A regional hospital group is re-equipping its radiotherapy bunkers. It needs a radiotherapy linear accelerator with a treatment couch. The machine treats a lying patient with X-rays or electrons from any side, and images the patient with the treatment beam. Many patients arrive by wheelchair.

It works all day in an air-conditioned room, to IEC 60601-2-1. A stop button must take power off every motion and leave it held. With the mains off, staff must bring the patient out and down within 3 minutes. Hospital technicians do the servicing.

Each machine stands in an existing pit on M20 anchors. The maker builds welded machinery. It has no casting or stamping dies, and a small fitting crew.

| Target | Value |
|---|---|
| Yearly volume | 100 |
| Energy | 4 to 10 MeV |
| Source to isocentre | 1000 mm |
| Isocentre above floor | ≤ 1450 mm |
| Field at isocentre | 400 × 400 mm ± 2, corners may be rounded; an edge passes centre by ≥ 80 mm |
| Free space, head to isocentre | ≥ 380 mm |
| Beam direction | full circle, ≤ 70 s |
| Rotation axes meet within | 2 mm sphere |
| Mean leakage at 1 m | ≤ 0.1 % |
| Accessory tray | 15 kg, any angle |
| Couch load | 186 kg |
| Couch top height | ≤ 750 to ≥ 1600 mm, within 35 s |
| Couch sideways; turn about isocentre | ± 200 mm; ± 100° |
| Isocentre from couch tip | up to ≥ 700 mm |
| Metal-free area of top | ≥ 850 × 300 mm |
| Image | ≥ 350 mm square, 200 to 550 mm past isocentre |
| Room | 6 × 6 × 2.9 m |
| Pit | 3.8 × 1.8 × 0.33 m |
| Mass | ≤ 9500 kg |
| Supply | 400 V three-phase, 15 kW; water 12 l/min |

# The design

**What the bunker decides**

The source circles 1000 mm from an axis at most 1450 mm above the floor. Everything behind the source must therefore fit in 450 mm. The couch must also turn ±100° in front of the machine. The governing loads are the overhung gantry, the lift starting from its lowest position, and a 186 kg patient on a fully extended top.

**Main layout choices**

| Choice | Taken | Rejected, and why |
|---|---|---|
| Gantry | C-arm on one bearing | A closed ring: the 1.9 m couch top can't turn inside it |
| Accelerating guide | Lying along the arm, beam bent down | Upright in the head: 1000 + 830 = 1830 mm radius, more than the 1450 mm axis height |
| Microwave source | In the stand, fed through a rotary joint | On the arm: 45 kV pulses would cross the turning joint |
| Couch lift | Two-stage scissor | One stage: its axles must part 1266 mm on 900 mm arms. A column: two telescoping stages, with the patient 0.73 m off its axis |

The axis lies at 1308 mm. The gantry's lowest corner runs at √(1112² + 580²) = 1254 mm, about 50 mm clear of the floor.

**From gun to field**

At 2998 MHz half a wavelength is 50 mm, which sets the cell pitch. Fifteen copper cells and a two-cavity coupler make 830 mm. A 270° magnet turns the beam onto the target. A stepped gap of 32 and 16 mm keeps different energies together. At 10 MeV and 1.13 T the tight radius is 35 T mm / 1.13 T = 31 mm.

Four tungsten jaws run on arcs about the target, so their faces follow the rays. A straight-sided jaw would be crossed at a slant over 71 × tan 11.3° = 14 mm. Jaw angles of 11.3° open and 5.7° past centre give 200 and 100 mm at the isocentre. The 14° primary cone rounds the corners at 249 mm radius.

Straight sideways, a ray from the target crosses yoke, shield and web: 40 + 156 + 25 = 221 mm of steel, or 173 g/cm².

**Turning five tonnes**

The counterweights hold 2.14 t × 9.81 × 0.79 m = 17 kN m. No modest drive could carry that, so the gantry is balanced. If all 5.1 t hung 1 m from the 800 mm slewing ring, its worst M16 would see 4 × 50 / (18 × 0.64) = 17 kN, well below its preload.

A chain drives the gantry because slots under the motor take up errors of a welded stand. At the drive's full 2.3 kN m it pulls 2.3 / 0.348 = 6.6 kN.

| Axis | Needs | Drive gives |
|---|---|---|
| Gantry | 0.3 kN m imbalance (estimate) + 0.6 to reach speed in 1 s, plus friction | 400 N m × 86/15 = 2.3 kN m |
| Turntable | about 0.11 kN m to reach speed in 1 s | same train, used to 0.5 kN m |
| Collimator | under 45 N m with jaws off centre | 20 × 232/30 = 155 N m |
| Inner, outer jaw | the tungsten's weight alone: 42, 108 N m | 127, 167 N m |
| Imager height | about 0.45 kN | 3 N m × 2π / 10 mm = 1.9 kN before losses |
| Imager tilt | about 170 N m | reducer rated 250 N m |
| Imager reach | 16 kg, 160 N | 400 N |
| Target slide | about 15 N | 100 N |
| Lift ram | 5.8 kN × 7.3 = 42 kN at the bottom | 45 kN |
| Couch slides | under 100 N of friction | 20 N m / 45 mm = 444 N |

The imager's screw and tilt reducer each have a brake beyond the belt, so a broken belt drops nothing.

**A couch that starts low**

The platform stays level, so the ram force doesn't depend on where the patient lies. The ram bends its 50 mm axles to 42 kN / 2 × 145 mm / 12 270 mm³ = 248 MPa. They are quenched and tempered 42CrMo4.

Each cross rail has one roller block. A patient on the top's edge makes 1825 N × 0.28 m = 511 N m, against 1060 N m for a single block. With the top run out and a person on its front corner, the front block bears 1825 N × 1948 / 523 = 6.8 kN. If the carriage gives in twist, that acts 0.28 m off the block's middle and makes up to 1.9 kN m, which the block misses. How far the carriage gives, and a larger front rail and block with the pans and tunnels round them, have to be worked out; 68 mm of couch height is spare. Rails, rack and spars lie outside a 980 × 336 mm window, which is filled by a carbon insert.

The front 665 mm of the top rests on its edge beams alone, so each must hold a person on the corner by itself. The weight acts 60 mm in from the end. It would bring a 12 mm beam with windows to 133 MPa, and 6061-T6 breaks at 290. The beams are therefore solid and 25 mm thick: 1825 N × 605 mm / 20 417 mm³ = 54 MPa, and about 66 MPa where the first rib's M8 screws pierce them. That leaves the fourfold margin of IEC 60601-1.

The accessory rails pass 25 mm over the couch housing, which spares a finger; at 17.5 mm they could trap one.

**Materials and processes at 100 a year**

| Family | Material | Process and what it asks |
|---|---|---|
| Frames, stand | S235, S355 | Cut and welded; bearing seats drilled after welding |
| Counterweights, shields | S235 | Flat cut plates, stacked |
| Outer covers | 5052 sheet | Rolled: single curves with short flats at the ends |
| Dished covers | ABS, 3.5 mm | Vacuum formed, with draft |
| Accelerating guide | Copper | Turned and milled, then brazed |
| Gears, racks, jaw tracks | C45 | Cut, toothed or milled, hardened |
| Couch platform, carriage, top's beams | 6061-T6 | Cut or sawn, jig drilled |
| Cabinet, couch housing | DC01 | Laser cut and bent |
| Scissor arms | S355, bronze bushes | Cut, bored |
| Couch deck | Phenolic laminate | Routed |

Bearings, motors, magnetron, modulator, gun, detector and ground tungsten blocks are bought. Two reamed dowels locate each half of every slewing ring.

**Lines across the turning joints**

Four cables and two hoses lie in three loose turns round a drum on the gantry axis, enough for 380°. The collimator's cable rolls in a ring duct. The couch column has a slip ring. A battery inverter feeds lift and slides when the mains fail.

**Building and servicing**

The floor frame is levelled first, then turntable, stand and gantry frame go on. A 35 mm bolt locks the gantry before any weight or shield is fitted. Guide, magnet and shields follow, then the collimator, built aside. Covers, imager and couch come last. The turntable motor lifts out from under the floor disc. The stand's two doors open on switchgear, pump and filter.

**Check against the brief**

| Target | Verdict |
|---|---|
| Yearly volume | Met in method: no casting or stamping dies; fitting hours to be tested |
| Energy, 4 to 10 MeV | To be tested; the cells need a cold test first. For electrons a foil takes the target's place, but the applicator that must trim their field near the patient isn't in the model yet |
| Source distance; isocentre height | Met: 1000; 1308 mm |
| Field; past centre | Met: 399.6; 99.8 mm |
| Free space | Met: 430 mm |
| Full circle | Met: ±190°, 60 s |
| Axes within 2 mm | To be tested; jack and levelling screws adjust them |
| Leakage | To be tested by survey |
| IEC 60601-2-1; all-day work | Not shown: the standard's type tests are still to be run, and the life of chains, gears and bushes worked out |
| Tray, 15 kg | Met: 147 N at the tip of the 5 mm latch pin, 6 mm out, bends it to 147 × 6 / 12.3 = 72 MPa; stainless 304 yields at about 200 |
| Couch load | Not shown at the ram: 42 of its 45 kN leave 3 kN for friction in the scissor's bushes, which has to be worked out, and a stronger ram fitted if that is too little; missed at the front cross block, which a person on the front corner may load to 1.9 kN m; sag, roll, and the edge beams with a person on the front corner, are to be tested |
| Couch height | Met: 682 to 1782 mm; 850 mm takes 28 s |
| Sideways; turn | Met: ±250 mm; ±120° |
| Isocentre from tip | Met at treatment height: 775 mm; 675 mm when the top is too low to pass over the stowed imager |
| Metal-free area | Met: 980 × 336 mm |
| Image | Met: 400 mm square, 153 to 603 mm |
| Room; pit | Room met: 5.3 m across all couch positions, 2.56 m high; pit met: 3.39 × 1.6 × 0.32 m. A frame as deep as the pit would be lifted by levelling, so this one leaves 10 mm under its sole plates |
| Mass | About 8300 kg, to be weighed |
| 15 kW | Met on the plates only with a cap, draw to be tested: at full pulse rate modulator, magnet supply and pump total 15.6 kW before the drives. The controller caps the pulse rate where the modulator draws 9 kW, which costs about a quarter of the dose rate, and keeps couch and turntable still while the beam is on. With 3 kW for the magnets, 0.6 for the pump, 1.3 for the 24 V supply behind its inverter and 0.9 for the gantry, that makes 14.8 kW |
| Water | To be tested: 12 kW warms 12 l/min by 14 K |
| Stop and hold | Missed at the column, and at the gantry if its chain breaks, else to be tested; relays cut all drives, brakes or self-locking spindles hold, but the hand-swung column's brake depends on the controller. The relays must cut its coil too, and since its teeth may close only at rest, a friction brake must replace it; that brake's torque in the room inside the bearing, and a catch in mid-swing, are to be tested |
| Patient out, mains off | To be tested; full slide and lift travel take 87 s |

Two more weak spots stay open:

- One chain holds the gantry. If it breaks, only balance and friction remain. A spring-applied brake on the gantry itself must hold its worst imbalance. That imbalance, so far an estimate, and the brake's torque and place between pedestal and gantry have to be worked out.
- Beams slanting up from below still cross rails, spars and the solid edge beams at the couch's sides. Either these move out of the way, or the buyer must say which angles can be barred; that answer isn't in yet.

The model that follows has neither the gantry's own brake, nor the column's friction brake with its relay wiring, nor the larger front cross rail and block, nor the electron applicator. All of them must be in it before we release it for building.

design.py (build123d, millimetres) builds the pieces and their assembly, and ends with product, the parts list, where each made piece names the folder of its shop programs. Its other words: bodies: what moves as one, the first standing still; joins: how the copies of a body hold; joints: a tree, each at 0 in the pose drawn; stops: copies that meet at the end of a range; loops: pins that close a linkage; couples: gears, screws, belts and cables; cables: drawn only; order: each copy with the way it comes from, and how far; show: about six seconds of the product at work; stands: false if it is held, hung or bolted down; mounted: what a wall, door or bench holds; along: threaded on before the wire is fixed; slings: cloth or cord fast to two bodies; in_place: wound, tied or threaded where it sits; carries: the load of its use; yearly: how many are made in a year; spec: the ratings, loads, sizes and flows of such a product; drives: what moves each axis; tools: tool points with their payload; unit: two parts of one bought reducer or screw; tolerances: datums, sizes and fits that matter, by piece. Part 1 of 8:

FILE: design.py
"""C-arm medical linear accelerator with its treatment couch."""
import math
from functools import cache
from typing import NamedTuple

from build123d import *


# The base frame stands in a pit, and the room's floor is cast round it. Sizes count from that floor, under the isocentre; ROOM lifts them over the pit's bottom.
# Pieces of the gantry are drawn about the isocentre with the head upright, and GANTRY turns them into their pose.
PIT_DEPTH = 330
ROOM = Pos(0, 0, PIT_DEPTH)
ISOCENTRE = 1308
TARGET = 1000  # from the gantry axis
GANTRY_POSE = 27
GANTRY = Pos(0, 0, ISOCENTRE) * Rot(-GANTRY_POSE, 0, 0)
X, Y, Z = Vector(1, 0, 0), Vector(0, 1, 0), Vector(0, 0, 1)
SIDES = (-1, 1)
BELOW, ABOVE = (Align.CENTER, Align.CENTER, Align.MAX), (Align.CENTER, Align.CENTER, Align.MIN)


def sin(degrees):
    return math.sin(math.radians(degrees))


def cos(degrees):
    return math.cos(math.radians(degrees))


def tan(degrees):
    return math.tan(math.radians(degrees))


def polar(radius, degrees, about=(0, 0)):
    return (about[0] + radius * cos(degrees), about[1] + radius * sin(degrees))


def across(x):
    """The plane square to the gantry axis at x: it is sketched on in y and z, and extruded toward +x."""
    return Plane.YZ.offset(x)


def along(y):
    """The upright plane at y: it is sketched on in x and z, and extruded toward -y."""
    return Plane.XZ.offset(-y)


def level(z):
    return Plane.XY.offset(z)


def span(xs, ys, radius=0, mode=Mode.ADD):
    """A rectangle between two pairs of limits."""
    with Locations((sum(xs) / 2, sum(ys) / 2)):
        width, height = abs(xs[1] - xs[0]), abs(ys[1] - ys[0])
        RectangleRounded(width, height, radius, mode=mode) if radius else Rectangle(width, height, mode=mode)


def block(xs, ys, zs, mode=Mode.ADD):
    """A box between three pairs of limits."""
    with Locations((sum(xs) / 2, sum(ys) / 2, sum(zs) / 2)):
        Box(abs(xs[1] - xs[0]), abs(ys[1] - ys[0]), abs(zs[1] - zs[0]), mode=mode)


def both(half):
    return (-half, half)


def size(limits):
    return limits[1] - limits[0]


def middle(limits):
    return sum(limits) / 2


def grid(xs, ys, zs):
    """Every point that these coordinates give; each is one number or several."""
    xs, ys, zs = (v if isinstance(v, (tuple, list, range)) else (v,) for v in (xs, ys, zs))
    return [(x, y, z) for x in xs for y in ys for z in zs]


def about(centre, half):
    return (centre - half, centre + half)


def spread(first, last, count):
    return [first + (last - first) * k / (count - 1) for k in range(count)]


def bolt_circle(diameter, count, z, start=0):
    return [(*polar(diameter / 2, start + 360 * k / count), z) for k in range(count)]


def facing(way, points):
    """Places at these points, with their z pointing that way."""
    return [Location(Plane(point, z_dir=way)) for point in points]


def rod(d, zs, mode=Mode.ADD):
    """A cylinder along z of the present locations, between two limits."""
    with Locations((0, 0, middle(zs))):
        Cylinder(d / 2, abs(size(zs)), mode=mode)


def bore(d, zs):
    rod(d, zs, Mode.SUBTRACT)


def holes(d, points):
    """Round holes in the present sketch."""
    with Locations(*[point[:2] for point in points]):
        Circle(d / 2, mode=Mode.SUBTRACT)


def turned(profile):
    """Revolves a profile of (radius, z) points about z."""
    with BuildSketch(Plane.XZ) as section:
        Polygon(*profile, align=None)
    revolve(section.sketch, Axis.Z)


def strip(points, thickness, radius):
    """Section of a bent sheet: its outer face runs anticlockwise through the points; radius is the inner one, of all bends or of each."""
    with BuildSketch() as section:
        with BuildLine():
            FilletPolyline(*points, radius=[r + thickness for r in radius] if isinstance(radius, tuple) else radius + thickness)
            offset(amount=thickness, side=Side.LEFT)
        make_face()
    return section.sketch


def bar(width, height, length, wall=0):
    """A length of flat bar or box tube standing on the origin."""
    with BuildPart() as stock:
        with BuildSketch():
            if wall:
                RectangleRounded(width, height, 2 * wall)
                RectangleRounded(width - 2 * wall, height - 2 * wall, wall, mode=Mode.SUBTRACT)
            else:
                Rectangle(width, height)
        extrude(amount=length)
    return stock.part


def sleeve(outside, inside, length):
    with BuildPart() as tube:
        rod(outside, (0, length))
        bore(inside, (0, length))
    return tube.part


# ---------------------------------------------------------------- screws

# Screws go in with medium thread lock; those that pass through a plastic cover have a nylon patch in its place.
PITCH = {3: 0.5, 4: 0.7, 5: 0.8, 6: 1, 8: 1.25, 10: 1.5, 12: 1.75, 16: 2, 20: 2.5}
CLEARANCE = {3: 3.4, 4: 4.5, 5: 5.5, 6: 6.6, 8: 9, 10: 11, 12: 13.5, 16: 17.5, 20: 22}
CAP_HEAD = {3: 5.5, 4: 7, 5: 8.5, 6: 10, 8: 13, 10: 16, 12: 18, 16: 24, 20: 30}
CAP, BUTTON, SUNK, GRUB = "ISO4762", "ISO7380", "ISO10642", "ISO4026"


class Screws(NamedTuple):
    """Like screws. Each seat lies under a head, with z out of the work; grip is what the screw clamps."""
    standard: str
    d: int
    length: int
    grip: float
    seats: list

    def at(self, *places):
        return self._replace(seats=[place * seat for place in places for seat in self.seats])

    def threads(self):
        """The tapped holes that a bought unit has for these screws."""
        ends = lambda seat: [tuple((seat * Pos(0, 0, -z)).position) for z in (self.grip, self.length + 2 * PITCH[self.d])]
        return [{"male": False, "d": self.d, "pitch": PITCH[self.d], "from": a, "to": b} for a, b in map(ends, self.seats)]


def merged(*rows):
    return rows[0]._replace(seats=[seat for row in rows for seat in row.seats])


def clear(*rows, sunk=0):
    """Clearance holes for these screws; sunk is the depth of a counterbore over the seat."""
    for row in rows:
        with Locations(*row.seats):
            bore(CLEARANCE[row.d], (-row.grip - 1, 1))
            if sunk:
                bore(CAP_HEAD[row.d] + 2, (0, sunk))
            if row.standard == SUNK:
                Cone(row.d / 2, 1.12 * row.d, 0.62 * row.d, align=BELOW, mode=Mode.SUBTRACT)


def tap(*rows, through=0):
    """Tapped holes for these screws: blind, two pitches past the tip, or through that thickness."""
    for row in rows:
        with Locations(*row.seats):
            bore(row.d, (-row.grip - through - 1 if through else -row.length - 2 * PITCH[row.d], -row.grip + 1))


@cache
def make_screw(standard, d, length):
    head = {
        CAP: [(0, d), (CAP_HEAD[d] / 2 - d / 10, d), (CAP_HEAD[d] / 2, 0.9 * d), (CAP_HEAD[d] / 2, 0), (d / 2, 0)],
        BUTTON: [(0, 0.55 * d), (0.38 * d, 0.55 * d), (0.8 * d, 0.25 * d), (0.95 * d, 0.08 * d), (0.95 * d, 0), (d / 2, 0)],
        SUNK: [(0, 0), (1.12 * d, 0), (d / 2, -0.62 * d)],
        GRUB: [(0, 0), (d / 2, 0)],
    }[standard]
    key = {CAP: 0.8, GRUB: 0.5}.get(standard, 0.6) * d
    with BuildPart() as screw:
        turned([*head, (d / 2, 0.4 - length), (d / 2 - 0.4, -length), (0, -length)])
        with BuildSketch(level(head[0][1])) as socket:
            RegularPolygon(key / 2, 6, major_radius=False)
        extrude(socket.sketch, -0.4 * d, mode=Mode.SUBTRACT)
    return screw.part


def dowel(d, length):
    with BuildPart() as pin:
        rod(d, (0, length))
        chamfer(pin.edges().filter_by(GeomType.CIRCLE), d / 10)
    return pin.part


STOP_PIN, STOP_SEAT, DOWEL_FIT = (12, 45), 11.98, 12.02  # hardened, m6: pressed into one reamed hole, and as a dowel a push fit in the other


def ream(d, dowels):
    """Holes for these dowels, right through: they are finished with a stepped reamer once the parts are clocked true and bolted."""
    with Locations(*dowels):
        bore(d, (-STOP_PIN[1], 2 * STOP_PIN[1]))


# ---------------------------------------------------------------- teeth

PRESSURE_ANGLE, BACKLASH = 20, 0.06  # backlash in modules, off each tooth


def tooth_gap(module, teeth):
    """The gap between two involute teeth, centred on +x."""
    pitch_r, involute = module * teeth / 2, lambda a: math.tan(a) - a
    base_r, root_r, tip_r = pitch_r * cos(PRESSURE_ANGLE), pitch_r - 1.25 * module, pitch_r + 1.05 * module
    at_pitch = module * (math.pi / 2 + BACKLASH) / (2 * pitch_r) - involute(math.radians(PRESSURE_ANGLE))
    flank = lambda r, side: polar(r, side * math.degrees(at_pitch + involute(math.acos(min(base_r / r, 1)))))
    start = max(base_r, root_r)
    with BuildSketch() as gap:
        with BuildLine():
            for side in SIDES:
                ThreePointArc(flank(start, side), flank((2 * start + tip_r) / 3, side), flank(tip_r, side))
            Polyline(flank(tip_r, -1), (tip_r + module, 0), flank(tip_r, 1))
            steps = [start, root_r] if start > root_r else [root_r]
            Polyline(*[flank(r, -1) for r in steps], *[flank(r, 1) for r in reversed(steps)])
        make_face()
    return gap.sketch


def toothed(module, teeth):
    """A spur gear's outline, with a tooth centred on +x."""
    gap = tooth_gap(module, teeth)
    with BuildSketch() as wheel:
        Circle(module * (teeth / 2 + 1))
        with PolarLocations(0, teeth, start_angle=180 / teeth):
            add(gap, mode=Mode.SUBTRACT)
    return wheel.sketch


# ---------------------------------------------------------------- units that several joints share

DOWEL_SEAT, DOWEL_TURN = 20, 60  # two dowels locate each half of a slewing ring


class Ring(NamedTuple):
    """A sealed four-point slewing ring. The outer ring sits on z = 0, the inner ring's seat is at its height."""
    outside: int
    race: int
    inside: int
    height: int
    bolt: int
    count: int
    bolt_length: int

    @property
    def inner_circle(self):
        return (self.race + self.inside) / 2 - 5

    @property
    def outer_circle(self):
        return (self.race + self.outside) / 2 + 5

    @property
    def outer_bolts(self):
        seat = self.height - RING_STEP - self.bolt - 1
        return Screws(CAP, self.bolt, self.bolt_length, seat, facing(Z, bolt_circle(self.outer_circle, self.count, seat, 180 / self.count)))

    def inner_bolts(self, grip, length):
        return Screws(CAP, self.bolt, length, grip, facing(Z, bolt_circle(self.inner_circle, self.count, self.height + grip, 180 / self.count)))

    def threads(self):
        """The inner ring is tapped right through."""
        return [{"male": False, "d": self.bolt, "pitch": PITCH[self.bolt], "from": (x, y, self.height), "to": (x, y, RING_STEP)}
                for x, y, _ in bolt_circle(self.inner_circle, self.count, 0, 180 / self.count)]

    def outer_dowels(self, place=Pos()):
        return [place * Pos(point) for point in bolt_circle(self.outer_circle, 2, -DOWEL_SEAT, DOWEL_TURN)]

    def inner_dowels(self, place=Pos(), proud=DOWEL_SEAT):
        return [place * Pos(point) for point in bolt_circle(self.inner_circle, 2, self.height + proud - STOP_PIN[1], DOWEL_TURN)]

    def raceway(self, play):
        r, z = self.race / 2 + play, self.height / 2
        return [(r, z - 5), (r + 5, z), (r, z + 5)]


RING_STEP = 6
MAIN_RING = Ring(800, 700, 590, 70, 16, 18, 70)
COLUMN_RING = Ring(440, 370, 300, 70, 10, 12, 70)
HEAD_RING = Ring(680, 620, 560, 45, 8, 12, 45)


def outer_ring(ring):
    top, race = ring.height - RING_STEP, ring.race / 2 + 0.05
    with BuildPart() as outer:
        turned([(race, 0), *ring.raceway(0.05), (race, top), (ring.outside / 2, top), (ring.outside / 2, 0)])
        clear(ring.outer_bolts, sunk=ring.bolt + 1)
        ream(DOWEL_FIT, ring.outer_dowels())
    return outer.part


def inner_ring(ring):
    with BuildPart() as inner:
        turned([(ring.race / 2, RING_STEP), *ring.raceway(0), (ring.race / 2, ring.height), (ring.inside / 2, ring.height), (ring.inside / 2, RING_STEP)])
        tap(ring.inner_bolts(0, 0), through=ring.height)
        ream(DOWEL_FIT, ring.inner_dowels())
    return inner.part


class Guide(NamedTuple):
    """A profile rail along x on z = 0, and its block."""
    width: float
    height: float
    block_width: float
    block_length: float
    block_top: float
    pattern: tuple
    screw: int
    tapped: int
    hole_pitch: int

    def block_threads(self):
        return self.block_holes().threads()

    def block_holes(self):
        return self.block_screws(0, self.tapped - 2 * PITCH[self.screw])

    def rail_holes(self, length, screws):
        """All the holes of a rail; the screws take some of them."""
        first = screws.seats[0]
        shifts = [k * self.hole_pitch for k in range(-length // self.hole_pitch, length // self.hole_pitch + 1)]
        return screws._replace(seats=[Pos(shift, 0, 0) * first for shift in shifts if abs(first.position.X + shift) < length / 2 - 2 * self.screw])

    def block_screws(self, grip, length):
        return Screws(CAP, self.screw, length, grip, facing(Z, grid(both(self.pattern[0] / 2), both(self.pattern[1] / 2), self.block_top + grip)))

    def top_screws(self, xs, length):
        seat = self.height - self.screw - 2
        return Screws(CAP, self.screw, length, seat, facing(Z, grid(xs, 0, seat)))

    def under_screws(self, xs, grip, length):
        return Screws(CAP, self.screw, length, grip, facing(-Z, grid(xs, 0, -grip)))

    def section(self, play):
        w, h = self.width / 2 + play, self.height
        half = [(w, -1 if play else 0), (w, 0.4 * h), (w - 2, 0.55 * h), (w, 0.7 * h), (w, h + play)]
        return half + [(-y, z) for y, z in reversed(half)]


GUIDE_15, GUIDE_20 = Guide(15, 15, 34, 61, 28, (26, 26), 4, 5, 60), Guide(20, 17.5, 44, 77, 30, (36, 32), 5, 6, 60)  # ISO 12090-1
GUIDE_25, GUIDE_30 = Guide(23, 22, 48, 84, 40, (35, 35), 6, 8, 60), Guide(28, 28, 60, 110, 45, (40, 40), 8, 12, 40)  # size 30 runs on rollers


def profile_rail(guide, length, screws):
    with BuildPart() as rail:
        with BuildSketch(across(-length / 2)):
            Polygon(*guide.section(0), align=None)
        extrude(amount=length, dir=X)
        if screws.seats[0].position.Z > 0:
            clear(guide.rail_holes(length, screws), sunk=guide.height)
        else:
            tap(guide.rail_holes(length, screws))
    return rail.part


def rail_block(guide):
    with BuildPart() as carriage:
        with BuildSketch(across(-guide.block_length / 2)):
            span(both(guide.block_width / 2), (guide.width / 4, guide.block_top), 1)
            Polygon(*guide.section(0.03), align=None, mode=Mode.SUBTRACT)
        extrude(amount=guide.block_length)
        tap(guide.block_holes())
    return carriage.part


KEYS, KEY_PLAY = {12: (4, 1.5, 18), 14: (5, 2, 22), 35: (10, 3, 80)}, (0.02, 0.3)  # DIN 6885 by shaft: width, height over the shaft, length; play beside and above


class WormDrive(NamedTuple):
    """A worm gearmotor. Its output face is z = 0, the box lies below that, and the motor points along +x."""
    side: int
    depth: int
    motor_d: int
    motor_length: int
    offset: int
    shaft_d: int
    shaft_length: int
    screw: int
    pattern: int

    def screws(self, grip, length, back=False):
        return Screws(CAP, self.screw, length, grip, facing(-Z if back else Z, grid(both(self.pattern / 2), both(self.pattern / 2), -self.depth - grip if back else grip)))


def worm_case(drive, *screws):
    with BuildPart() as case:
        with BuildSketch():
            span(both(drive.side / 2), (-drive.side / 2, max(drive.side / 2, drive.offset + drive.motor_d / 2)), drive.side / 12)
        extrude(amount=-drive.depth)
        with Locations(*facing(X, [(drive.side / 2, drive.offset, -drive.depth / 2)])):
            rod(drive.motor_d, (0, 0.7 * drive.motor_length))
            rod(drive.motor_d - 8, (0, drive.motor_length))  # brake and encoder
        bore(drive.shaft_d + 10.06, (-drive.depth + 10, -5))
        bore(drive.shaft_d + 0.06, (-5, 0))
        tap(*screws)
    return case.part


def output_shaft(d, length, inside, flat_from):
    """A motor's shaft, with its flat toward +x and the journal that runs inside the case."""
    with BuildPart() as shaft:
        rod(d, (-5.05, length))
        rod(d + 10, (-inside + 0.05, -5.05))
        block((flat_depth(d), d), both(d), (flat_from, length), Mode.SUBTRACT)
    return shaft.part


def flat_depth(d):
    return 0.4 * d


def key_top(drive):
    return drive.shaft_d / 2 + KEYS[drive.shaft_d][1]


def keyed_shaft(drive, inside):
    """With its key toward +x, and the journal that runs so deep inside the case."""
    width, _, length = KEYS[drive.shaft_d]
    with BuildPart() as shaft:
        rod(drive.shaft_d, (-5.05, drive.shaft_length))
        rod(drive.shaft_d + 10, (0.05 - inside, -5.05))
        with BuildSketch(across(0)), Locations((0, drive.shaft_length - 2 - length / 2)):
            SlotOverall(length, width, 90)
        extrude(amount=key_top(drive))
    return shaft.part


def worm_shaft(drive):
    return keyed_shaft(drive, drive.depth - 10)


def keyed_bore(drive, zs):
    bore(drive.shaft_d + 0.02, zs)
    block((0, key_top(drive) + KEY_PLAY[1]), both((KEYS[drive.shaft_d][0] + KEY_PLAY[0]) / 2), zs, Mode.SUBTRACT)


SMALL_DRIVE = WormDrive(80, 60, 56, 130, 25, 14, 27, 6, 60)
PINION_MODULE, PINION_TEETH, PINION_FACE, PINION_HUB = 3, 30, 15, (34, 11)
PINION_R = PINION_MODULE * PINION_TEETH / 2
PINION_GRUB = Screws(GRUB, 6, 8, -2, facing(X, [(key_top(SMALL_DRIVE) + 8, 0, PINION_FACE + PINION_HUB[1] / 2)]))
RACK_HEIGHT, RACK_FACE = 25, 20


@cache
def make_pinion():
    with BuildPart() as pinion:
        extrude(toothed(PINION_MODULE, PINION_TEETH), PINION_FACE, dir=Z)
        rod(PINION_HUB[0], (PINION_FACE, PINION_FACE + PINION_HUB[1]))
        keyed_bore(SMALL_DRIVE, (0, PINION_FACE + PINION_HUB[1]))
        tap(PINION_GRUB, through=12)
    return pinion.part


def rack(xs, height):
    """Along x between the gaps nearest two limits, standing on z = 0. Its teeth point to +y, the pitch line is y = 0 and a gap lies at x = 0."""
    m, pitch = PINION_MODULE, math.pi * PINION_MODULE
    first, last = (round(x / pitch) for x in xs)
    half = lambda y: (pitch / 2 + BACKLASH * m) / 2 + y * tan(PRESSURE_ANGLE)
    with BuildPart() as bar:
        with BuildSketch():
            span((first * pitch, last * pitch), (m - height, m))
            with Locations(*[(k * pitch, 0) for k in range(first, last + 1)]):
                Polygon(*[(side * half(y), y) for side, y in ((-1, -1.25 * m), (1, -1.25 * m), (1, 2 * m), (-1, 2 * m))], align=None, mode=Mode.SUBTRACT)
        extrude(amount=RACK_FACE)
    return bar.part


# Pivots: a shoulder screw in one piece, a flanged bronze bush pressed into the other.
PIVOT_D, PIVOT_THREAD, BUSH_D, BUSH_LENGTH, BUSH_FLANGE = 25, 20, 32, 25, (40, 1)
END_PLAY, PIVOT_SHIM = 0.1, (35, 25.1, 0.5)  # each side of a scissor frame; its shims are peeled to suit the welded widths
PIVOT_SHOULDER = 28


@cache
def make_pivot_screw():
    """Its shoulder seats on z = 0."""
    with BuildPart() as screw:
        rod(PIVOT_THREAD, (-19, 0))
        rod(PIVOT_D, (0, PIVOT_SHOULDER))
        rod(36, (PIVOT_SHOULDER, PIVOT_SHOULDER + 16))
        with BuildSketch(level(PIVOT_SHOULDER + 16)):
            RegularPolygon(6, 6, major_radius=False)
        extrude(amount=-9, mode=Mode.SUBTRACT)
    return screw.part


def bush_profile(inside, outside, length, flange):
    """From the flange's face at z = 0."""
    top = flange[1] + length
    return [(inside / 2 + 0.5, 0), (flange[0] / 2, 0), (flange[0] / 2, flange[1]), (outside / 2, flange[1]), (outside / 2, top - 0.5), (outside / 2 - 0.5, top),
            (inside / 2 + 0.5, top), (inside / 2, top - 0.5), (inside / 2, 0.5)]


PIVOT_BUSH = bush_profile(PIVOT_D + 0.08, BUSH_D + 0.05, BUSH_LENGTH, BUSH_FLANGE)


@cache
def make_pivot_bush():
    with BuildPart() as bush:
        turned(PIVOT_BUSH)
    return bush.part


@cache
def make_pivot_shim():
    return sleeve(*PIVOT_SHIM)


# The drive board works four 24 V motors with their brakes and encoders.
BOARD, BOARD_THICK, BOARD_HOLES, BOARD_LIFT = (140, 90), 1.6, (130, 80), 8
AXIS_SOCKETS, BUS_SOCKETS, LAMP_SOCKET, SOCKET_HEIGHT = [(x, 35.5) for x in spread(-47.5, 42.5, 4)], [(-51, -36.5), (-33, -36.5)], (51.5, -25.5), 10
BOARD_POINTS = grid(both(BOARD_HOLES[0] / 2), both(BOARD_HOLES[1] / 2), 0)
BOARD_SCREWS = Screws(CAP, 3, 16, BOARD_LIFT + BOARD_THICK, facing(Z, [(x, y, BOARD_LIFT + BOARD_THICK) for x, y, _ in BOARD_POINTS]))


@cache
def make_drive_board():
    with BuildPart() as board:
        with BuildSketch():
            Rectangle(*BOARD)
            holes(3.2, BOARD_POINTS)
        extrude(amount=BOARD_THICK)
    return board.part


@cache
def make_board_spacer():
    return sleeve(6, 3.2, BOARD_LIFT)


# Buttons, lamps and latches go through a panel on an M22 x 1.5 stem; their flange lies on z = 0.
PANEL_THREAD, PANEL_HOLE, PANEL_NUT = 22, 22.5, (27, 5)


def panel_stem(length):
    rod(PANEL_THREAD, (-length, 0))


def stem_thread(length, male=True):
    return [{"male": male, "d": PANEL_THREAD, "pitch": 1.5, "from": (0, 0, 0), "to": (0, 0, -length)}]


@cache
def make_panel_nut():
    return hex_nut(PANEL_THREAD, PANEL_NUT[0], (-PANEL_NUT[1], 0))


# An earth point: a stud welded on z = 0, the wire's ring lug pointing to +x, and a nut.
EARTH_STUD, EARTH_COLLAR, EARTH_LUG, EARTH_NUT = (6, 12), (22, 3), (12, 1, 22), (10, 5.2)


@cache
def make_earth_stud():
    with BuildPart() as stud:
        rod(EARTH_COLLAR[0], (0, EARTH_COLLAR[1]))
        rod(EARTH_STUD[0], (0, EARTH_STUD[1]))
    return stud.part


@cache
def make_earth_lug():
    ring, thickness, reach = EARTH_LUG
    with BuildPart() as lug:
        rod(ring, (0, thickness))
        block((0, reach), both(2.5), (0, thickness))
        block((reach - 10, reach), both(2.5), (0, 5))
        bore(EARTH_STUD[0] + 0.4, (0, thickness))
    return lug.part


def hex_nut(d, across_flats, zs):
    with BuildPart() as nut:
        with BuildSketch(level(zs[0])):
            RegularPolygon(across_flats / 2, 6, major_radius=False)
            holes(d, [(0, 0)])
        extrude(amount=size(zs))
    return nut.part


@cache
def make_earth_nut():
    return hex_nut(EARTH_STUD[0], EARTH_NUT[0], (0, EARTH_NUT[1]))


class Unit(NamedTuple):
    """A boxed unit on z = 0, with a mounting flange at each end."""
    length: int
    width: int
    height: int
    screw: int = 5

    @property
    def screws(self):
        d = self.screw
        return Screws(CAP, d, {8: 20, 12: 25}.get(d, 2 * d), d / 2, facing(Z, grid(both(self.length / 2 + 1.5 * d), both(self.width / 2 - 2 * d), d / 2)))


def boxed(unit, fins=0, terminals=0):
    """Its case, with so many cooling slots in the lid and a plug-in terminal block of so many poles."""
    with BuildPart() as case:
        block(both(unit.length / 2 + 3 * unit.screw), both(unit.width / 2), (0, unit.screw / 2))
        with BuildSketch():
            RectangleRounded(unit.length, unit.width, 3)
        extrude(amount=unit.height)
        if fins:
            with GridLocations(0, 0.8 * unit.width / fins, 1, fins):
                block((-0.2 * unit.length, 0.4 * unit.length), both(0.2 * unit.width / fins), (unit.height - 6, unit.height), Mode.SUBTRACT)
        if terminals:
            block((4 - unit.length / 2, 18 - unit.length / 2), both(3.75 * terminals), (unit.height, unit.height + 12))
        clear(unit.screws)
    return case.part


class RoundMotor(NamedTuple):
    """A DC motor with its planetary head, brake and encoder; the face is z = 0 and the shaft points up."""
    d: int
    length: int
    shaft_d: int
    shaft_length: float
    screw: int
    pattern: int

    def screws(self, grip, length):
        return Screws(CAP, self.screw, length, grip, facing(Z, grid(0, both(self.pattern / 2), grip)))


def round_motor(motor, screws):
    with BuildPart() as case:
        rod(motor.d, (-0.4 * motor.length, 0))
        rod(motor.d - 3, (-motor.length, 0))
        bore(motor.shaft_d + 10.06, (-15, -5))
        bore(motor.shaft_d + 0.06, (-5, 0))
        tap(screws)
    return case.part


class Pusher(NamedTuple):
    """A small guided spindle actuator lying on z = 0. It pushes along +x, and its head stands at the origin when drawn in."""
    length: int
    width: int
    height: int
    stroke: int
    head_top: int

    @property
    def foot_screws(self):
        return Screws(CAP, 4, 30, self.height, facing(Z, grid((-30, 5 - self.length), both(self.width / 2 - 5), self.height)))

    @property
    def head_screws(self):
        return Screws(SUNK, 4, 12, 6, facing(Z, grid(0, both(10), self.head_top + 6)))


def pusher_case(pusher):
    with BuildPart() as case:
        block((-10 - pusher.length, -10), both(pusher.width / 2), (0, pusher.height))
        with Locations(*facing(X, [(0, 0, pusher.height / 2)])):
            bore(10.06, (-20, 0))
            bore(14.06, (-30.05 - pusher.stroke, -19.95))
        clear(pusher.foot_screws)
    return case.part


def pusher_rod(pusher):
    with BuildPart() as ram:
        block(both(8), both(15), (1, pusher.head_top))
        with Locations(*facing(X, [(0, 0, pusher.height / 2)])):
            rod(10, (-20 - pusher.stroke, -8))
            rod(14, (-30 - pusher.stroke, -20 - pusher.stroke))
        tap(pusher.head_screws)
    return ram.part


# A second reading of an axis, on the load's side of its gears: the head is screwed in until its face, z = 0, stands just off a magnetic tape.
SCALE_HEAD, SCALE_GAP = (10, 36), 0.5


@cache
def make_scale_head():
    return dowel(*SCALE_HEAD)


def plain_thread(d, zs, male=True):
    return [{"male": male, "d": d, "pitch": PITCH[d], "from": (0, 0, zs[0]), "to": (0, 0, zs[1])}]


# Supply and return come in at a manifold's -x end; three pairs of branch ports lie along its -y side.
MANIFOLD, MAIN_PORTS, BRANCH_PORTS = Unit(200, 70, 50, 6), both(17), spread(-75, 75, 6)


@cache
def make_water_manifold():
    with BuildPart() as manifold:
        add(boxed(MANIFOLD))
        with Locations(*grid(BRANCH_PORTS, 0, MANIFOLD.height)):
            rod(20, (0, 14))  # a throttle on each supply, a flow switch on each return
    return manifold.part


# ---------------------------------------------------------------- gantry covers

SKIN = 2
SHELL = 3.5  # formed ABS covers
GAP = 3  # between neighbouring covers
HALF_WIDTH, TAPER = 535, 2.3  # of the gantry at its axis; it narrows toward the head
BACK_X, SEAM_X, ROOT_X, CAP_X = -1378, -1115, -785, 335
SEAM_Z, WAIST_Z = 818, -400
SEAM_R = ROOT_X - SEAM_X
SHOULDER_Z, SHOULDER_R, SHOULDER_TURN, CREST_FLAT = 870, 300, 50, 6
BELLY_Z, BELLY_R = -1230, 1500
DRAFT = 3
LAP = 10  # of the side covers over the liners
SIDE_BAND = SHOULDER_Z - SEAM_Z  # the raised band along their seam
CAP_APEX, CAP_R_Y, CAP_R_Z, CAP_EDGE = (460, 960), 2000, 700, 22
DISH, DISH_X, HUB_R, HUB_HOLE = (300, 430), (-928, -972), 135, 200
LAMP_X, LAMP_PITCH, LAMP_D = -570, 270, 36
LAMP_BALL, LAMP_CENTRE_Z, LAMP_SEAT_Z = 140, 517, 655  # a round recess with a flat seat
LAMPS = [(LAMP_X, k * LAMP_PITCH) for k in (-1, 0, 1)]
DRUM_R, DRUM_Z, DRUM_DRAFT, DRUM_EDGE = 389, (525, 686), 5, 22
CHANNEL_HALF, CHANNEL_Z, CHANNEL_END, DRUM_WINDOW = 178, 590, 215, 300
DRUM_SCREWS = Screws(BUTTON, 4, 12, SHELL, facing(-Z, grid(both(215), both(255), DRUM_Z[0])))
# Rows of the liners: place, height of the rim over the seam, rim radius, fall behind the rim, rise of the crown.
UPRIGHT_ROWS = [(SEAM_Z - SEAM_R - 80 * k, 168, 95, 32, 11) for k in range(12, -1, -1)]
BEND_ROWS = [(16, 172, 95, 32, 10), (32, 184, 96, 32, 8), (48, 199, 97, 31, 6), (64, 211, 98, 30, 4), (80, 217, 99, 29, 2), (96, 212, 100, 29, 2)]
ARM_ROWS = [(ROOT_X - 40, 218, 100, 29, 2), (-530, 196, 100, 25, 2), (-230, 171, 102, 11, 2), (70, 147, 106, 3, 2), (CAP_X + 40, 130, 110, 2, 2)]
GROOVE_R = 110
# Rows of the lower cover: place, height and radius of its cheeks, fall behind them, rise of the crown.
LOWER_ROWS = [(-360, 163, 92, 30, 11), (-480, 175, 108, 30, 9), (-640, 210, 158, 28, 4), (-830, 228, 195, 26, 2), (-1040, 231, 205, 26, 2), (-1270, 231, 210, 26, 2)]
PANEL_WINDOW, HEEL_EDGE, CROSS_KEY_AT = (both(215), (-1140, -470)), 12, (-325, -588)
HEEL_Z, BELLY_TURN, BELLY_FLAT = -1112, 22, 16  # where the flanks meet the lower end
BELLY_AT = (0, BELLY_Z + BELLY_R)


def flank(z):
    """Half the gantry's width at that height."""
    return HALF_WIDTH - z * tan(TAPER)


SHOULDER_AT = polar(-SHOULDER_R, TAPER, (flank(SHOULDER_Z), SHOULDER_Z))
EAVE = polar(CREST_FLAT, SHOULDER_TURN + 90, polar(SHOULDER_R, SHOULDER_TURN, SHOULDER_AT))
CREST_R = (EAVE[0] - CREST_FLAT) / cos(SHOULDER_TURN)
CREST_AT = polar(-CREST_R, SHOULDER_TURN, EAVE)


def liner_flank(x, z):
    """Half the width of the upright liners, which lie inside the side covers and have draft."""
    return flank(z) - SKIN - 0.5 - (x - SEAM_X + LAP) * tan(DRAFT)


def arm_flank(z):
    return liner_flank(ROOT_X, SEAM_Z) - (SEAM_Z - z) * tan(DRAFT)


def skin_screws(grip, x, seats, sides=SIDES):
    """Cover screws at x; each seat is a point of the gantry's outline with the slope of its normal."""
    return Screws(BUTTON, 4, 12, grip, [Location(Plane((x, side * y, z), z_dir=(0, side * cos(turn), sin(turn)))) for side in sides for (y, z), turn in seats])


def on_flank(*heights):
    return [((flank(z), z), TAPER) for z in heights]


# What the covers are screwed to
BACK_PLATE_X, FRONT_PLATE_X, EAR_THICK = (-1375, -1350), (SEAM_X - LAP, -1105), 20
SHOULDER_EAR_X, ARM_EAR_X = -830, (-740, CAP_X - 20)
ON_SHOULDER = [(polar(SHOULDER_R, 35, SHOULDER_AT), 35)]
BACK_SCREWS = skin_screws(SKIN, middle(BACK_PLATE_X), on_flank(-1050, -450, 150, 750) + [(polar(CREST_R, 85, CREST_AT), 85)])
BELLY_SCREWS = skin_screws(SKIN, middle(BACK_PLATE_X), [(polar(BELLY_R, turn, BELLY_AT), turn) for turn in (-83, -70)])
SHOULDER_SCREWS = skin_screws(SKIN, 0, ON_SHOULDER, [1])
HOOD_SCREWS = skin_screws(SKIN, 0, on_flank(845) + ON_SHOULDER, [1])
ARM_LINER_SCREWS = skin_screws(SHELL, 0, [((arm_flank(803), 803), -DRAFT)], [1])._replace(length=8)
SHOULDER_EARS = [Pos(SHOULDER_EAR_X, 0, 0) * Rot(0, 0, turn) for turn in (180, 0)]
ARM_EARS = [Pos(x, 0, 0) * Rot(0, 0, turn) for x in ARM_EAR_X for turn in (180, 0)]
# A bracket stands on z = 0, and its leg lies against the inside of a formed cover at y = 0.
BRACKET_WIDTH, BRACKET_THICK, BRACKET_FOOT, BRACKET_LEG = 24, 4, 42, 31
BRACKET_FOOT_SCREWS = Screws(CAP, 4, 10, BRACKET_THICK, facing(Z, grid(0, (-18, -34), BRACKET_THICK)))
BRACKET_LEG_SCREWS = Screws(BUTTON, 4, 8, SHELL, [Rot(DRAFT - 90, 0, 0) * Pos(0, -21, SHELL)])


def bracket_places(x, heights, inside):
    """Left and right of the gantry, facing the couch; inside gives the cover's inner half width."""
    return [Location(Plane((x, side * inside(z), z), Vector(0, side * cos(TAPER), sin(TAPER)).cross(X), X)) for z in heights for side in SIDES]


LINER_BRACKETS, LOWER_BRACKETS = (bracket_places(FRONT_PLATE_X[1], heights, lambda z: liner_flank(FRONT_PLATE_X[1], z) - SHELL / cos(DRAFT))
                                  for heights in ((420, WAIST_Z + 45), (WAIST_Z - 25, -1000)))
CAP_BRACKETS = bracket_places(ARM_EAR_X[1] + EAR_THICK / 2, (833, 858), lambda z: flank(z) - (SHELL + EAR_THICK / 2 * tan(DRAFT)) / cos(TAPER))


@cache
def make_cover_bracket():
    with BuildPart() as bracket:
        with BuildSketch(across(-BRACKET_WIDTH / 2)):
            add(strip([(-BRACKET_FOOT, 0), (0, 0), polar(BRACKET_LEG, 90 + DRAFT)], BRACKET_THICK, BRACKET_THICK))
        extrude(amount=BRACKET_WIDTH, dir=X)
        clear(BRACKET_FOOT_SCREWS)
        tap(BRACKET_LEG_SCREWS, through=BRACKET_THICK)
    return bracket.part


def trough(plane, half, lean, rim, radius, fall, rise, wall, back=-160):
    """Section of a liner: side walls, round rims, a groove behind each and a crown between them."""
    centre = (half - rim * tan(lean) + radius * tan(lean) - radius / cos(lean), rim - radius)
    groove = polar(radius + GROOVE_R, 90 + fall, centre)
    foot = polar(GROOVE_R, -90 - rise, groove)
    crown = foot[0] / sin(rise)
    top = (0, foot[1] + crown * (1 - cos(rise)) - wall)
    rims = [polar(radius - wall, a, centre) for a in (lean, (lean + 90 + fall) / 2, 90 + fall)]
    grooves = [polar(GROOVE_R + wall, a - 90, groove) for a in (fall, (fall - rise) / 2, -rise)]
    heel = (rims[0][0] + (rims[0][1] - back) * tan(lean), back)
    left = lambda points: [(-y, h) for y, h in reversed(points)]
    with BuildSketch(plane) as section:
        with BuildLine():
            Line(heel, rims[0])
            for points in (rims, grooves, [grooves[2], top, *left(grooves[2:])], left(grooves), left(rims)):
                ThreePointArc(*points)
            Polyline(*left([heel, rims[0]]), heel)
        make_face()
    return section.sketch.face()


def upright_section(x, z, turn, row, wall):
    """The liner's section through the seam at x, z, where the seam has turned so far toward the arm."""
    inward = Vector(cos(turn), 0, -sin(turn))
    lean = math.degrees(math.atan(liner_flank(x, z) - liner_flank(x + inward.X, z + inward.Z)))
    return trough(Plane((x, 0, z), Y, Y.cross(inward)), liner_flank(x, z), lean, *row, wall)


@cache
def upright_body(wall):
    sections = [upright_section(SEAM_X, z, 0, row, wall) for z, *row in UPRIGHT_ROWS]
    sections += [upright_section(*polar(SEAM_R, 180 - turn, (ROOT_X, SEAM_Z - SEAM_R)), turn, row, wall) for turn, *row in BEND_ROWS]
    with BuildPart() as dish:
        with BuildSketch(across(DISH_X[0] - wall)):
            Ellipse(*DISH)
        with BuildSketch(across(DISH_X[1] - wall)):
            Circle(HUB_R + 5)
        loft()
        extrude(dish.faces().sort_by(Axis.X)[-1], 20, dir=X)
    with BuildPart() as body:
        add(Solid.make_loft([section.outer_wire() for section in sections]))
        add(dish.part, mode=Mode.SUBTRACT)
    return body.part


def make_upright_liner():
    with BuildPart() as liner:
        add(upright_body(0))
        block((SEAM_X - LAP, ROOT_X), both(600), (WAIST_Z, SEAM_Z), Mode.INTERSECT)
        add(upright_body(SHELL), mode=Mode.SUBTRACT)
        with Locations(across(DISH_X[1] + 5)):
            Hole(HUB_HOLE / 2, 20)
        clear(BRACKET_LEG_SCREWS.at(*LINER_BRACKETS))
    return liner.part


@cache
def arm_body(wall):
    sections = [trough(Plane((x, 0, SEAM_Z), Y, -X), arm_flank(SEAM_Z), DRAFT, *row, wall, back=-40) for x, *row in ARM_ROWS]
    with BuildPart() as body:
        add(Solid.make_loft([section.outer_wire() for section in sections]))
        with Locations(*[(*lamp, LAMP_CENTRE_Z) for lamp in LAMPS]):
            seat = math.degrees(math.asin((LAMP_SEAT_Z - LAMP_CENTRE_Z + wall) / (LAMP_BALL + wall)))
            Sphere(LAMP_BALL + wall, 0, seat, align=None, mode=Mode.SUBTRACT)
    return body.part


def make_arm_liner():
    """Formed apart from the upright liner, with a seam at the arm's root"""
    with BuildPart() as liner:
        add(arm_body(0))
        block((ROOT_X + 1, CAP_X - GAP), both(600), (500, SEAM_Z), Mode.INTERSECT)
        add(arm_body(SHELL), mode=Mode.SUBTRACT)
        with Locations(level(DRUM_Z[1] + 20)):
            Hole(DRUM_R + GAP, 100)
            with Locations(*LAMPS):
                Hole(PANEL_HOLE / 2, 100)
        clear(ARM_LINER_SCREWS.at(*ARM_EARS))
    return liner.part


def belly(inset=0):
    """All that lies above the gantry's round lower end, to intersect a sketch with."""
    with Locations(BELLY_AT):
        Circle(BELLY_R - inset, mode=Mode.INTERSECT)


@cache
def cheeks(wall):
    return Solid.make_loft([upright_section(SEAM_X, z, 0, row, wall).outer_wire() for z, *row in LOWER_ROWS])


def cross_key_place():
    """On a flat pad that stands just proud of the cheek."""
    point, normal = cheeks(0).find_intersection_points(Axis((0, *CROSS_KEY_AT), -X))[0]
    return Location(Plane(point + 2 * normal, normal.cross(Z), normal))


CROSS_KEY = cross_key_place()
# Beside its seam, the lower cover is screwed to a post through a small pad in each cheek.
SEAM_SCREW_AT, SEAM_PAD, COVER_POST_D = (370, -432), (28, 14, 16), 20
SEAM_PAD_X = round(cheeks(0).find_intersection_points(Axis((0, *SEAM_SCREW_AT), -X))[0][0].X + 3)
SEAM_SCREWS = Screws(BUTTON, 4, 12, SHELL, facing(X, grid(SEAM_PAD_X, both(SEAM_SCREW_AT[0]), SEAM_SCREW_AT[1])))


@cache
def lower_body(wall):
    radius = BELLY_R - SKIN - 0.5 - wall
    with BuildPart() as body:
        add(cheeks(wall))
        with Locations(Plane((SEAM_X - LAP - 40, *BELLY_AT), -Y, X)):
            Cone(radius + 40 * tan(DRAFT), radius - 360 * tan(DRAFT), 400, align=ABOVE, mode=Mode.INTERSECT)
        fillet(body.faces().filter_by(GeomType.CONE).edges().filter_by(lambda edge: edge.center().X > SEAM_X - LAP - 39), HEEL_EDGE - wall)
        with Locations(CROSS_KEY * Pos(0, 0, -wall)):
            Cone(50 - wall / 4, 22 - wall / 4, 14, align=BELOW)
        with Locations(*[seat * Pos(0, 0, -wall) for seat in SEAM_SCREWS.seats]):
            Cone(SEAM_PAD[0] - wall / 2, SEAM_PAD[1] - wall / 2, SEAM_PAD[2], align=BELOW)
    return body.part


def make_lower_cover():
    with BuildPart() as cover:
        add(lower_body(0))
        block((SEAM_X - LAP, ROOT_X), both(600), (BELLY_Z - 10, WAIST_Z - GAP), Mode.INTERSECT)
        add(lower_body(SHELL), mode=Mode.SUBTRACT)
        with BuildSketch(across(SEAM_X)):
            span(*PANEL_WINDOW, 20)
        extrude(amount=300, mode=Mode.SUBTRACT)
        with Locations(CROSS_KEY):
            bore(PANEL_HOLE, both(10))
        clear(BRACKET_LEG_SCREWS.at(*LOWER_BRACKETS), SEAM_SCREWS)
    return cover.part


@cache
def make_cover_post():
    """Drawn from its screw's seat."""
    with BuildPart() as post:
        rod(COVER_POST_D, (FRONT_PLATE_X[1] - SEAM_PAD_X, -SHELL))
        tap(SEAM_SCREWS._replace(seats=[Pos()]))
    return post.part


def make_belly_cover():
    """Rolled, with the short flat that the rolls leave at each end."""
    ends = [polar(BELLY_FLAT, side * (BELLY_TURN - 90) + 90, polar(BELLY_R, side * BELLY_TURN - 90, BELLY_AT)) for side in SIDES]
    with BuildPart() as cover:
        with BuildSketch(across(BACK_X)):
            add(strip([ends[0], polar(BELLY_R / cos(BELLY_TURN), -90, BELLY_AT), ends[1]], SKIN, BELLY_R - SKIN))
        extrude(amount=SEAM_X - BACK_X, dir=X)
        clear(BELLY_SCREWS)
    return cover.part


HUB_COVER = Location(across(DISH_X[1]))


def make_hub_cover():
    """A shallow lid with a raised rim; the bead on its collar snaps behind the edge of the liner's hole."""
    r, wall = HUB_HOLE / 2 - 0.2, 2.5
    with BuildPart() as cover:
        turned([(HUB_R - 3, 0), (HUB_R, 0), (HUB_R, 3), (HUB_R - 10, 9), (HUB_R - 18, 12), (HUB_R - 28, 12), (HUB_R - 38, 9), (0, 9), (0, 6), (HUB_R - 11, 6), (HUB_R - 3, 1.5)])
        turned([(r - wall, 6), (r - wall, -SHELL - 4), (r - 0.6, -SHELL - 4), (r + 0.7, -SHELL - 0.8), (r + 0.7, -SHELL - 0.1), (r, -SHELL - 0.1), (r, 6)])
    return cover.part


def arch(inset, foot_z):
    """Half the gantry's outline from foot_z up the flank, over the shoulder and to the crest."""
    shoulder = [polar(SHOULDER_R - inset, a, SHOULDER_AT) for a in (TAPER, (TAPER + SHOULDER_TURN) / 2, SHOULDER_TURN)]
    crest = [polar(CREST_R - inset, a, CREST_AT) for a in (SHOULDER_TURN, 45 + SHOULDER_TURN / 2, 90)]
    foot = polar(-inset, TAPER, (flank(foot_z), foot_z))
    with BuildLine() as line:
        Line(foot, shoulder[0])
        ThreePointArc(*shoulder)
        Line(shoulder[2], crest[0])
        ThreePointArc(*crest)
        Line(crest[2], (0, crest[2][1]))
    return line.wire(), foot, (0, crest[2][1])


def arch_sheet(foot_z):
    """Section of half a rolled cover."""
    (outer, *outer_ends), (inner, *inner_ends) = arch(0, foot_z), arch(SKIN, foot_z)
    with BuildSketch() as section:
        with BuildLine():
            add([outer, inner])
            for ends in zip(outer_ends, inner_ends):
                Line(*ends)
        make_face()
    return section.sketch


def make_hood():
    """Rolled apart from the side covers, with a seam at the arm's root"""
    with BuildPart() as hood:
        with BuildSketch(across(ROOT_X + GAP)):
            add(arch_sheet(SEAM_Z + 5))
            mirror(about=Plane.YZ)
        extrude(amount=CAP_X - ROOT_X - 2 * GAP)
        clear(HOOD_SCREWS.at(*ARM_EARS))
    return hood.part


def side_cover(side):
    with BuildPart() as cover:
        with BuildSketch(across(BACK_X)):
            add(arch_sheet(HEEL_Z))
            span((-1, 1), (0, 2000), mode=Mode.SUBTRACT)
        extrude(amount=ROOT_X - BACK_X)
        with BuildSketch(along(700)):
            span((SEAM_X, 0), (-2000, SEAM_Z), SEAM_R)
        extrude(amount=300, mode=Mode.SUBTRACT)
        clear(BACK_SCREWS, SHOULDER_SCREWS.at(*SHOULDER_EARS))
        if side < 0:
            mirror(about=Plane.XZ, mode=Mode.REPLACE)
    return cover.part


def make_left_side_cover():
    return side_cover(-1)


def make_right_side_cover():
    return side_cover(1)


@cache
def make_side_band():
    """Drawn flat, from the seam's height."""
    with BuildPart() as band:
        with BuildSketch():
            span((SEAM_X - SIDE_BAND, 0), (2 * BELLY_Z, SIDE_BAND), SEAM_R + SIDE_BAND)
            span((SEAM_X, 0), (2 * BELLY_Z, 0), SEAM_R, Mode.SUBTRACT)
            span((BACK_X, ROOT_X), ((HEEL_Z - SEAM_Z) / cos(TAPER), SIDE_BAND), mode=Mode.INTERSECT)
        extrude(amount=SKIN / 2, both=True)
    return band.part


def head_outline(inset):
    """The head seen from the couch: the hood's arch over the liner's round corners."""
    radius = ARM_ROWS[-1][2]
    top, _, crest = arch(inset, SEAM_Z - 15)
    centre = polar(-radius, TAPER, (flank(SEAM_Z - 15), SEAM_Z - 15))
    corner = [polar(radius - inset, a, centre) for a in (TAPER, -45, -90)]
    with BuildSketch() as outline:
        with BuildLine():
            add(top)
            ThreePointArc(*corner)
            Polyline(corner[2], (0, corner[2][1]), crest)
        make_face()
        mirror(about=Plane.YZ)
    return outline.sketch


@cache
def cap_body(wall):
    with BuildPart() as body:
        with BuildSketch(across(CAP_X - 20)):
            add(head_outline(wall))
        extrude(amount=170, taper=DRAFT)
        with BuildSketch(Plane((CAP_APEX[0] - CAP_R_Y, 0, CAP_APEX[1]), (0.8, -0.6, 0), (-0.6, -0.8, 0))):
            with Locations((CAP_R_Y - CAP_R_Z, 0)):
                Circle(CAP_R_Z - wall)
        revolve(axis=Axis((CAP_APEX[0] - CAP_R_Y, 0, 0), Z), revolution_arc=74, mode=Mode.INTERSECT)
        fillet(body.faces().filter_by(GeomType.TORUS).edges(), CAP_EDGE - wall)
    return body.part


def make_head_cap():
    with BuildPart() as cap:
        add(cap_body(0))
        add(cap_body(SHELL), mode=Mode.SUBTRACT)
        split(bisect_by=across(CAP_X))
        clear(BRACKET_LEG_SCREWS.at(*CAP_BRACKETS))
    return cap.part


@cache
def drum_body(wall):
    with BuildPart() as body:
        with BuildSketch(level(DRUM_Z[1] + 20)):
            Circle(DRUM_R + 20 * tan(DRUM_DRAFT) - wall)
        extrude(amount=DRUM_Z[0] + wall - DRUM_Z[1] - 20, taper=DRUM_DRAFT)
        fillet(body.edges().group_by(Axis.Z)[0], DRUM_EDGE - wall)
        plain = body.part
        with BuildPart(mode=Mode.SUBTRACT) as channel:
            with BuildSketch(level(CHANNEL_Z + wall)):
                span(both(CHANNEL_HALF + wall), (-600, CHANNEL_END + wall), 25 + wall)
            extrude(amount=-100, taper=-DRUM_DRAFT)
            fillet(channel.edges().group_by(Axis.Z)[-1], 6 + wall)
        fillet(new_edges(plain, channel.part, combined=body.part), 10 - wall)
    return body.part


def make_drum_cover():
    with BuildPart() as cover:
        add(drum_body(0))
        add(drum_body(SHELL), mode=Mode.SUBTRACT)
        split(bisect_by=level(DRUM_Z[1]), keep=Keep.BOTTOM)
        with BuildSketch(level(CHANNEL_Z - 5)):
            RectangleRounded(DRUM_WINDOW, DRUM_WINDOW, 12)
        extrude(amount=20, mode=Mode.SUBTRACT)
        clear(DRUM_SCREWS)
    return cover.part


def make_cross_key():
    """Four-way rocker for the imaging panel."""
    with BuildPart() as key:
        panel_stem(18)
        rod(30, (0, 6))
        with BuildSketch(level(6)):
            RectangleRounded(78, 24, 4)
            RectangleRounded(24, 78, 4)
        extrude(amount=5)
    return key.part


@cache
def make_lamp():
    with BuildPart() as lamp:
        panel_stem(45)
        rod(LAMP_D, (0, 6))
        chamfer(lamp.edges().sort_by(Axis.Z)[-1], 4)
    return lamp.part


# ---------------------------------------------------------------- chain drive of the gantry and of the turntable

# Drawn about the slewing ring, whose seat is z = 0; the motor lies toward +x. Roller chain ISO 606 16B-1.
CHAIN_PITCH, CHAIN_ROLLER, CHAIN_PLATE, CHAIN_INSIDE, CHAIN_CENTRES = 25.4, 15.88, (21, 3.5), 17, 752
WHEEL_TEETH, SPROCKET_TEETH, TOOTH_WIDTH, WHEEL_BORE, SEAT_HOLE = 86, 15, 15, 590, 690
WHEEL_R, SPROCKET_R = (CHAIN_PITCH / 2 / sin(180 / teeth) for teeth in (WHEEL_TEETH, SPROCKET_TEETH))
PILLAR = (30, 17, 80)
CHAIN_Z = RING_STEP - PILLAR[2] - TOOTH_WIDTH / 2
WHEEL_SCREWS = Screws(CAP, 16, 120, PILLAR[2] + TOOTH_WIDTH, facing(-Z, bolt_circle(MAIN_RING.inner_circle, 6, CHAIN_Z - TOOTH_WIDTH / 2, 180 / MAIN_RING.count)))
MAIN_DRIVE, MOTOR_PLATE_THICK, MOTOR_HOLE = WormDrive(150, 100, 100, 260, 50, 35, 95, 10, 120), 25, 50
MAIN_MOTOR_SCREWS = MAIN_DRIVE.screws(MOTOR_PLATE_THICK, 45)
HANGER_THICK = 15
MAIN_MOTOR_BACK_SCREWS = MAIN_DRIVE.screws(HANGER_THICK, 35, back=True)
LIMITER_D, LIMITER_LENGTH = 85, 36
LIMITER_GRUB = Screws(GRUB, 10, 20, -3, facing(X, [(key_top(MAIN_DRIVE) + 20, 0, -TOOTH_WIDTH / 2 - LIMITER_LENGTH / 2)]))
TAKE_UP, TAKE_UP_SLOT = 10, 18  # each motor shifts so far either way, to tension its chain
SLOT_WASHERS = {10: (28, 10.5, 4), 16: (45, 17, 6)}  # DIN 6340


def take_up_slots(width, seats, turn):
    with Locations(*[tuple(seat.position)[:2] for seat in seats]):
        SlotCenterToCenter(2 * TAKE_UP, width, turn, mode=Mode.SUBTRACT)


def washers_under(row):
    return [seat * Pos(0, 0, -SLOT_WASHERS[row.d][2]) for seat in row.seats]


def sprocket(radius, teeth):
    """A chain wheel's outline, with a roller's seat centred on +x."""
    seat, flank_turn = CHAIN_ROLLER / 2 + 0.15, 25
    heels = [polar(seat, side * (90 + flank_turn), (radius, 0)) for side in SIDES]
    with BuildSketch() as gap:
        with BuildLine():
            ThreePointArc(heels[0], (radius - seat, 0), heels[1])
            Polyline(heels[0], polar(11.5, -flank_turn, heels[0]), polar(11.5, flank_turn, heels[1]), heels[1])
        make_face()
    with BuildSketch() as wheel:
        Circle(radius + 6)
        with PolarLocations(0, teeth):
            add(gap.sketch, mode=Mode.SUBTRACT)
    return wheel.sketch

@cache
def make_chain_wheel():
    with BuildPart() as wheel:
        with BuildSketch(level(CHAIN_Z - TOOTH_WIDTH / 2)):
            add(sprocket(WHEEL_R, WHEEL_TEETH))
            Circle(WHEEL_BORE / 2, mode=Mode.SUBTRACT)
        extrude(amount=TOOTH_WIDTH)
        clear(WHEEL_SCREWS)
    return wheel.part


@cache
def make_pillar():
    return sleeve(*PILLAR)


def loop_round(large_r, small_r, centres):
    """What a belt encloses that runs round two wheels, the second on +x."""
    lean = math.degrees(math.asin((large_r - small_r) / centres))
    large, small = ([polar(r, a, (x, 0)) for a in (lean - 90, turn, 90 - lean)] for r, turn, x in ((large_r, 180, 0), (small_r, 0, centres)))
    with BuildSketch() as loop:
        with BuildLine():
            ThreePointArc(*large)
            ThreePointArc(*small)
            Line(large[0], small[0])
            Line(large[2], small[2])
        make_face()
    return loop.sketch


def chain(phase, centres):
    """As it lies on both wheels, the large one turned by phase; its links' plates are drawn as two bands"""
    lean = math.degrees(math.asin((WHEEL_R - SPROCKET_R) / centres))
    run, small = centres * cos(lean), (centres, 0)
    rollers = [polar(WHEEL_R, a) for a in (phase + 360 * k / WHEEL_TEETH for k in range(WHEEL_TEETH)) if cos(a) < sin(lean)]
    rollers += [polar(SPROCKET_R, a, small) for a in (360 * k / SPROCKET_TEETH for k in range(SPROCKET_TEETH)) if cos(a) > sin(lean)]
    rollers += [polar(CHAIN_PITCH * k, -side * lean, polar(WHEEL_R, side * (90 - lean))) for side in SIDES for k in range(4, int(run / CHAIN_PITCH) - 1)]
    with BuildPart() as links:
        with BuildSketch(level(CHAIN_Z - CHAIN_INSIDE / 2 - CHAIN_PLATE[1]), level(CHAIN_Z + CHAIN_INSIDE / 2)):
            for out, mode in zip(both(-CHAIN_PLATE[0] / 2), (Mode.ADD, Mode.SUBTRACT)):
                add(loop_round(WHEEL_R + out, SPROCKET_R + out, centres), mode=mode)
        extrude(amount=CHAIN_PLATE[1], dir=Z)
        with Locations(*rollers):
            rod(CHAIN_ROLLER, about(CHAIN_Z, CHAIN_INSIDE / 2))
    return links.part


@cache
def make_main_outer_ring():
    return outer_ring(MAIN_RING)


@cache
def make_main_inner_ring():
    return inner_ring(MAIN_RING)


@cache
def make_main_gearmotor():
    return worm_case(MAIN_DRIVE, MAIN_MOTOR_SCREWS, MAIN_MOTOR_BACK_SCREWS)


@cache
def make_main_gearmotor_shaft():
    return worm_shaft(MAIN_DRIVE)


@cache
def make_torque_limiter():
    """A friction hub with its sprocket, about the middle of the teeth."""
    with BuildPart() as limiter:
        extrude(sprocket(SPROCKET_R, SPROCKET_TEETH), TOOTH_WIDTH / 2, both=True)
        rod(LIMITER_D, (-TOOTH_WIDTH / 2 - LIMITER_LENGTH, TOOTH_WIDTH / 2 + 5))
        keyed_bore(MAIN_DRIVE, both(60))
        tap(LIMITER_GRUB, through=26)
    return limiter.part


# ---------------------------------------------------------------- base frame, grouted into a pit

LEVELLING = 10  # left under the sole plates, for the grout and an uneven pit
SOLE_PLATE, SOLE_X, LONG_SOLE = (160, 1180, 20), (-2100, -270, 780), 1600
BASE_X, BASE_Y, BASE_Z, BASE_BEAM = (-2500, 891), 455, (LEVELLING + SOLE_PLATE[2] - PIT_DEPTH, -160), (80, 6)
STAND_BLOCK_X, STAND_BLOCK = (-2100, -1600), (150, 80)
SOLE_PLATES, LONG_SOLE_PLATES = ([Location(Plane((x, -length / 2, BASE_Z[0] - SOLE_PLATE[2] / 2), X, Y)) for x in xs] for xs, length in ((SOLE_X, SOLE_PLATE[1]), (STAND_BLOCK_X[1:], LONG_SOLE)))
SOLE_HOLES = (45, 40)  # from a sole plate's middle and from its ends: a levelling screw on one side, a hole for the building's M20 anchor on the other
STAND_FOOT_Z = (0, 25)
ANCHOR_BOLTS = Screws(CAP, 20, 60, size(STAND_FOOT_Z), facing(Z, grid(both(45), 0, STAND_FOOT_Z[1])))
JACK_SCREW = Screws(GRUB, 16, 40, 40 - size(STAND_FOOT_Z), facing(Z, [(-14, 0, 40)]))  # lifts the stand for shimming, until its axis is level and meets the turntable's
STAND_BLOCKS = [Pos(x, y, 0) for x in STAND_BLOCK_X for y in both(BASE_Y)]
SEAT_X, SEAT_Z = (-900, 500), (BASE_Z[1], BASE_Z[1] + MOTOR_PLATE_THICK)
TURNTABLE = Pos(0, 0, SEAT_Z[1]) * Rot(0, 0, 180)
# The bearing goes in from above with its chain wheel on. The motor hangs through a window under the floor disc, and is tensioned and lifted out between the turntable's spokes.
TURNTABLE_CENTRES, WHEEL_HOLE, MOTOR_WINDOW = 525, 714, (((-615, -410), both(85)), ((-540, -410), (0, 395)))
HANGER, HANGER_SPACER = (both(145), (-80, 105)), (30, 11, 35)
TURNTABLE_MOTOR = TURNTABLE * Pos(TURNTABLE_CENTRES, 0, HANGER_SPACER[2] - MAIN_DRIVE.depth) * Rot(180, 0, 90)
TURNTABLE_SPROCKET = TURNTABLE * Pos(TURNTABLE_CENTRES, 0, CHAIN_Z)
HANGER_SCREWS = Screws(CAP, 10, 70, SLOT_WASHERS[10][2] + HANGER_THICK + HANGER_SPACER[2],
                       facing(-Z, [(*at, -MAIN_DRIVE.depth - HANGER_THICK - SLOT_WASHERS[10][2]) for at in ((115, -50), (-115, -50), (-115, 75))]))
READ_HEAD = Unit(50, 36, 107.5)
TURNTABLE_HEAD_PLACE = Pos(READ_HEAD.width / 2 + 3 - WHEEL_BORE / 2, 0, BASE_Z[0]) * Rot(0, 0, 90)  # reads a tape in the chain wheel's bore


def levelling_screws(length):
    """Their tips stand on the pit's bottom."""
    return Screws(GRUB, 20, 2 * SOLE_PLATE[2], SOLE_PLATE[2] - LEVELLING, facing(-Y, grid(SOLE_HOLES[0], LEVELLING - 1.5 * SOLE_PLATE[2], (SOLE_HOLES[1], length - SOLE_HOLES[1]))))


@cache
def make_base_beam():
    return bar(size(BASE_Z), BASE_BEAM[0], size(BASE_X), BASE_BEAM[1])


def sole_plate(length, *screws):
    jacks = levelling_screws(length)
    with BuildPart() as plate:
        add(bar(*SOLE_PLATE[::2], length))
        tap(jacks, *screws, through=SOLE_PLATE[2])
        clear(jacks._replace(grip=jacks.length).at(Pos(-2 * SOLE_HOLES[0], 0, 0)))
    return plate.part


@cache
def make_sole_plate():
    return sole_plate(SOLE_PLATE[1], READ_HEAD.screws.at(SOLE_PLATES[1].inverse() * TURNTABLE_HEAD_PLACE))


def make_long_sole_plate():
    return sole_plate(LONG_SOLE)


@cache
def make_stand_block():
    with BuildPart() as support:
        block(both(STAND_BLOCK[0] / 2), both(STAND_BLOCK[1] / 2), (BASE_Z[1], 0))
        tap(ANCHOR_BOLTS)
    return support.part
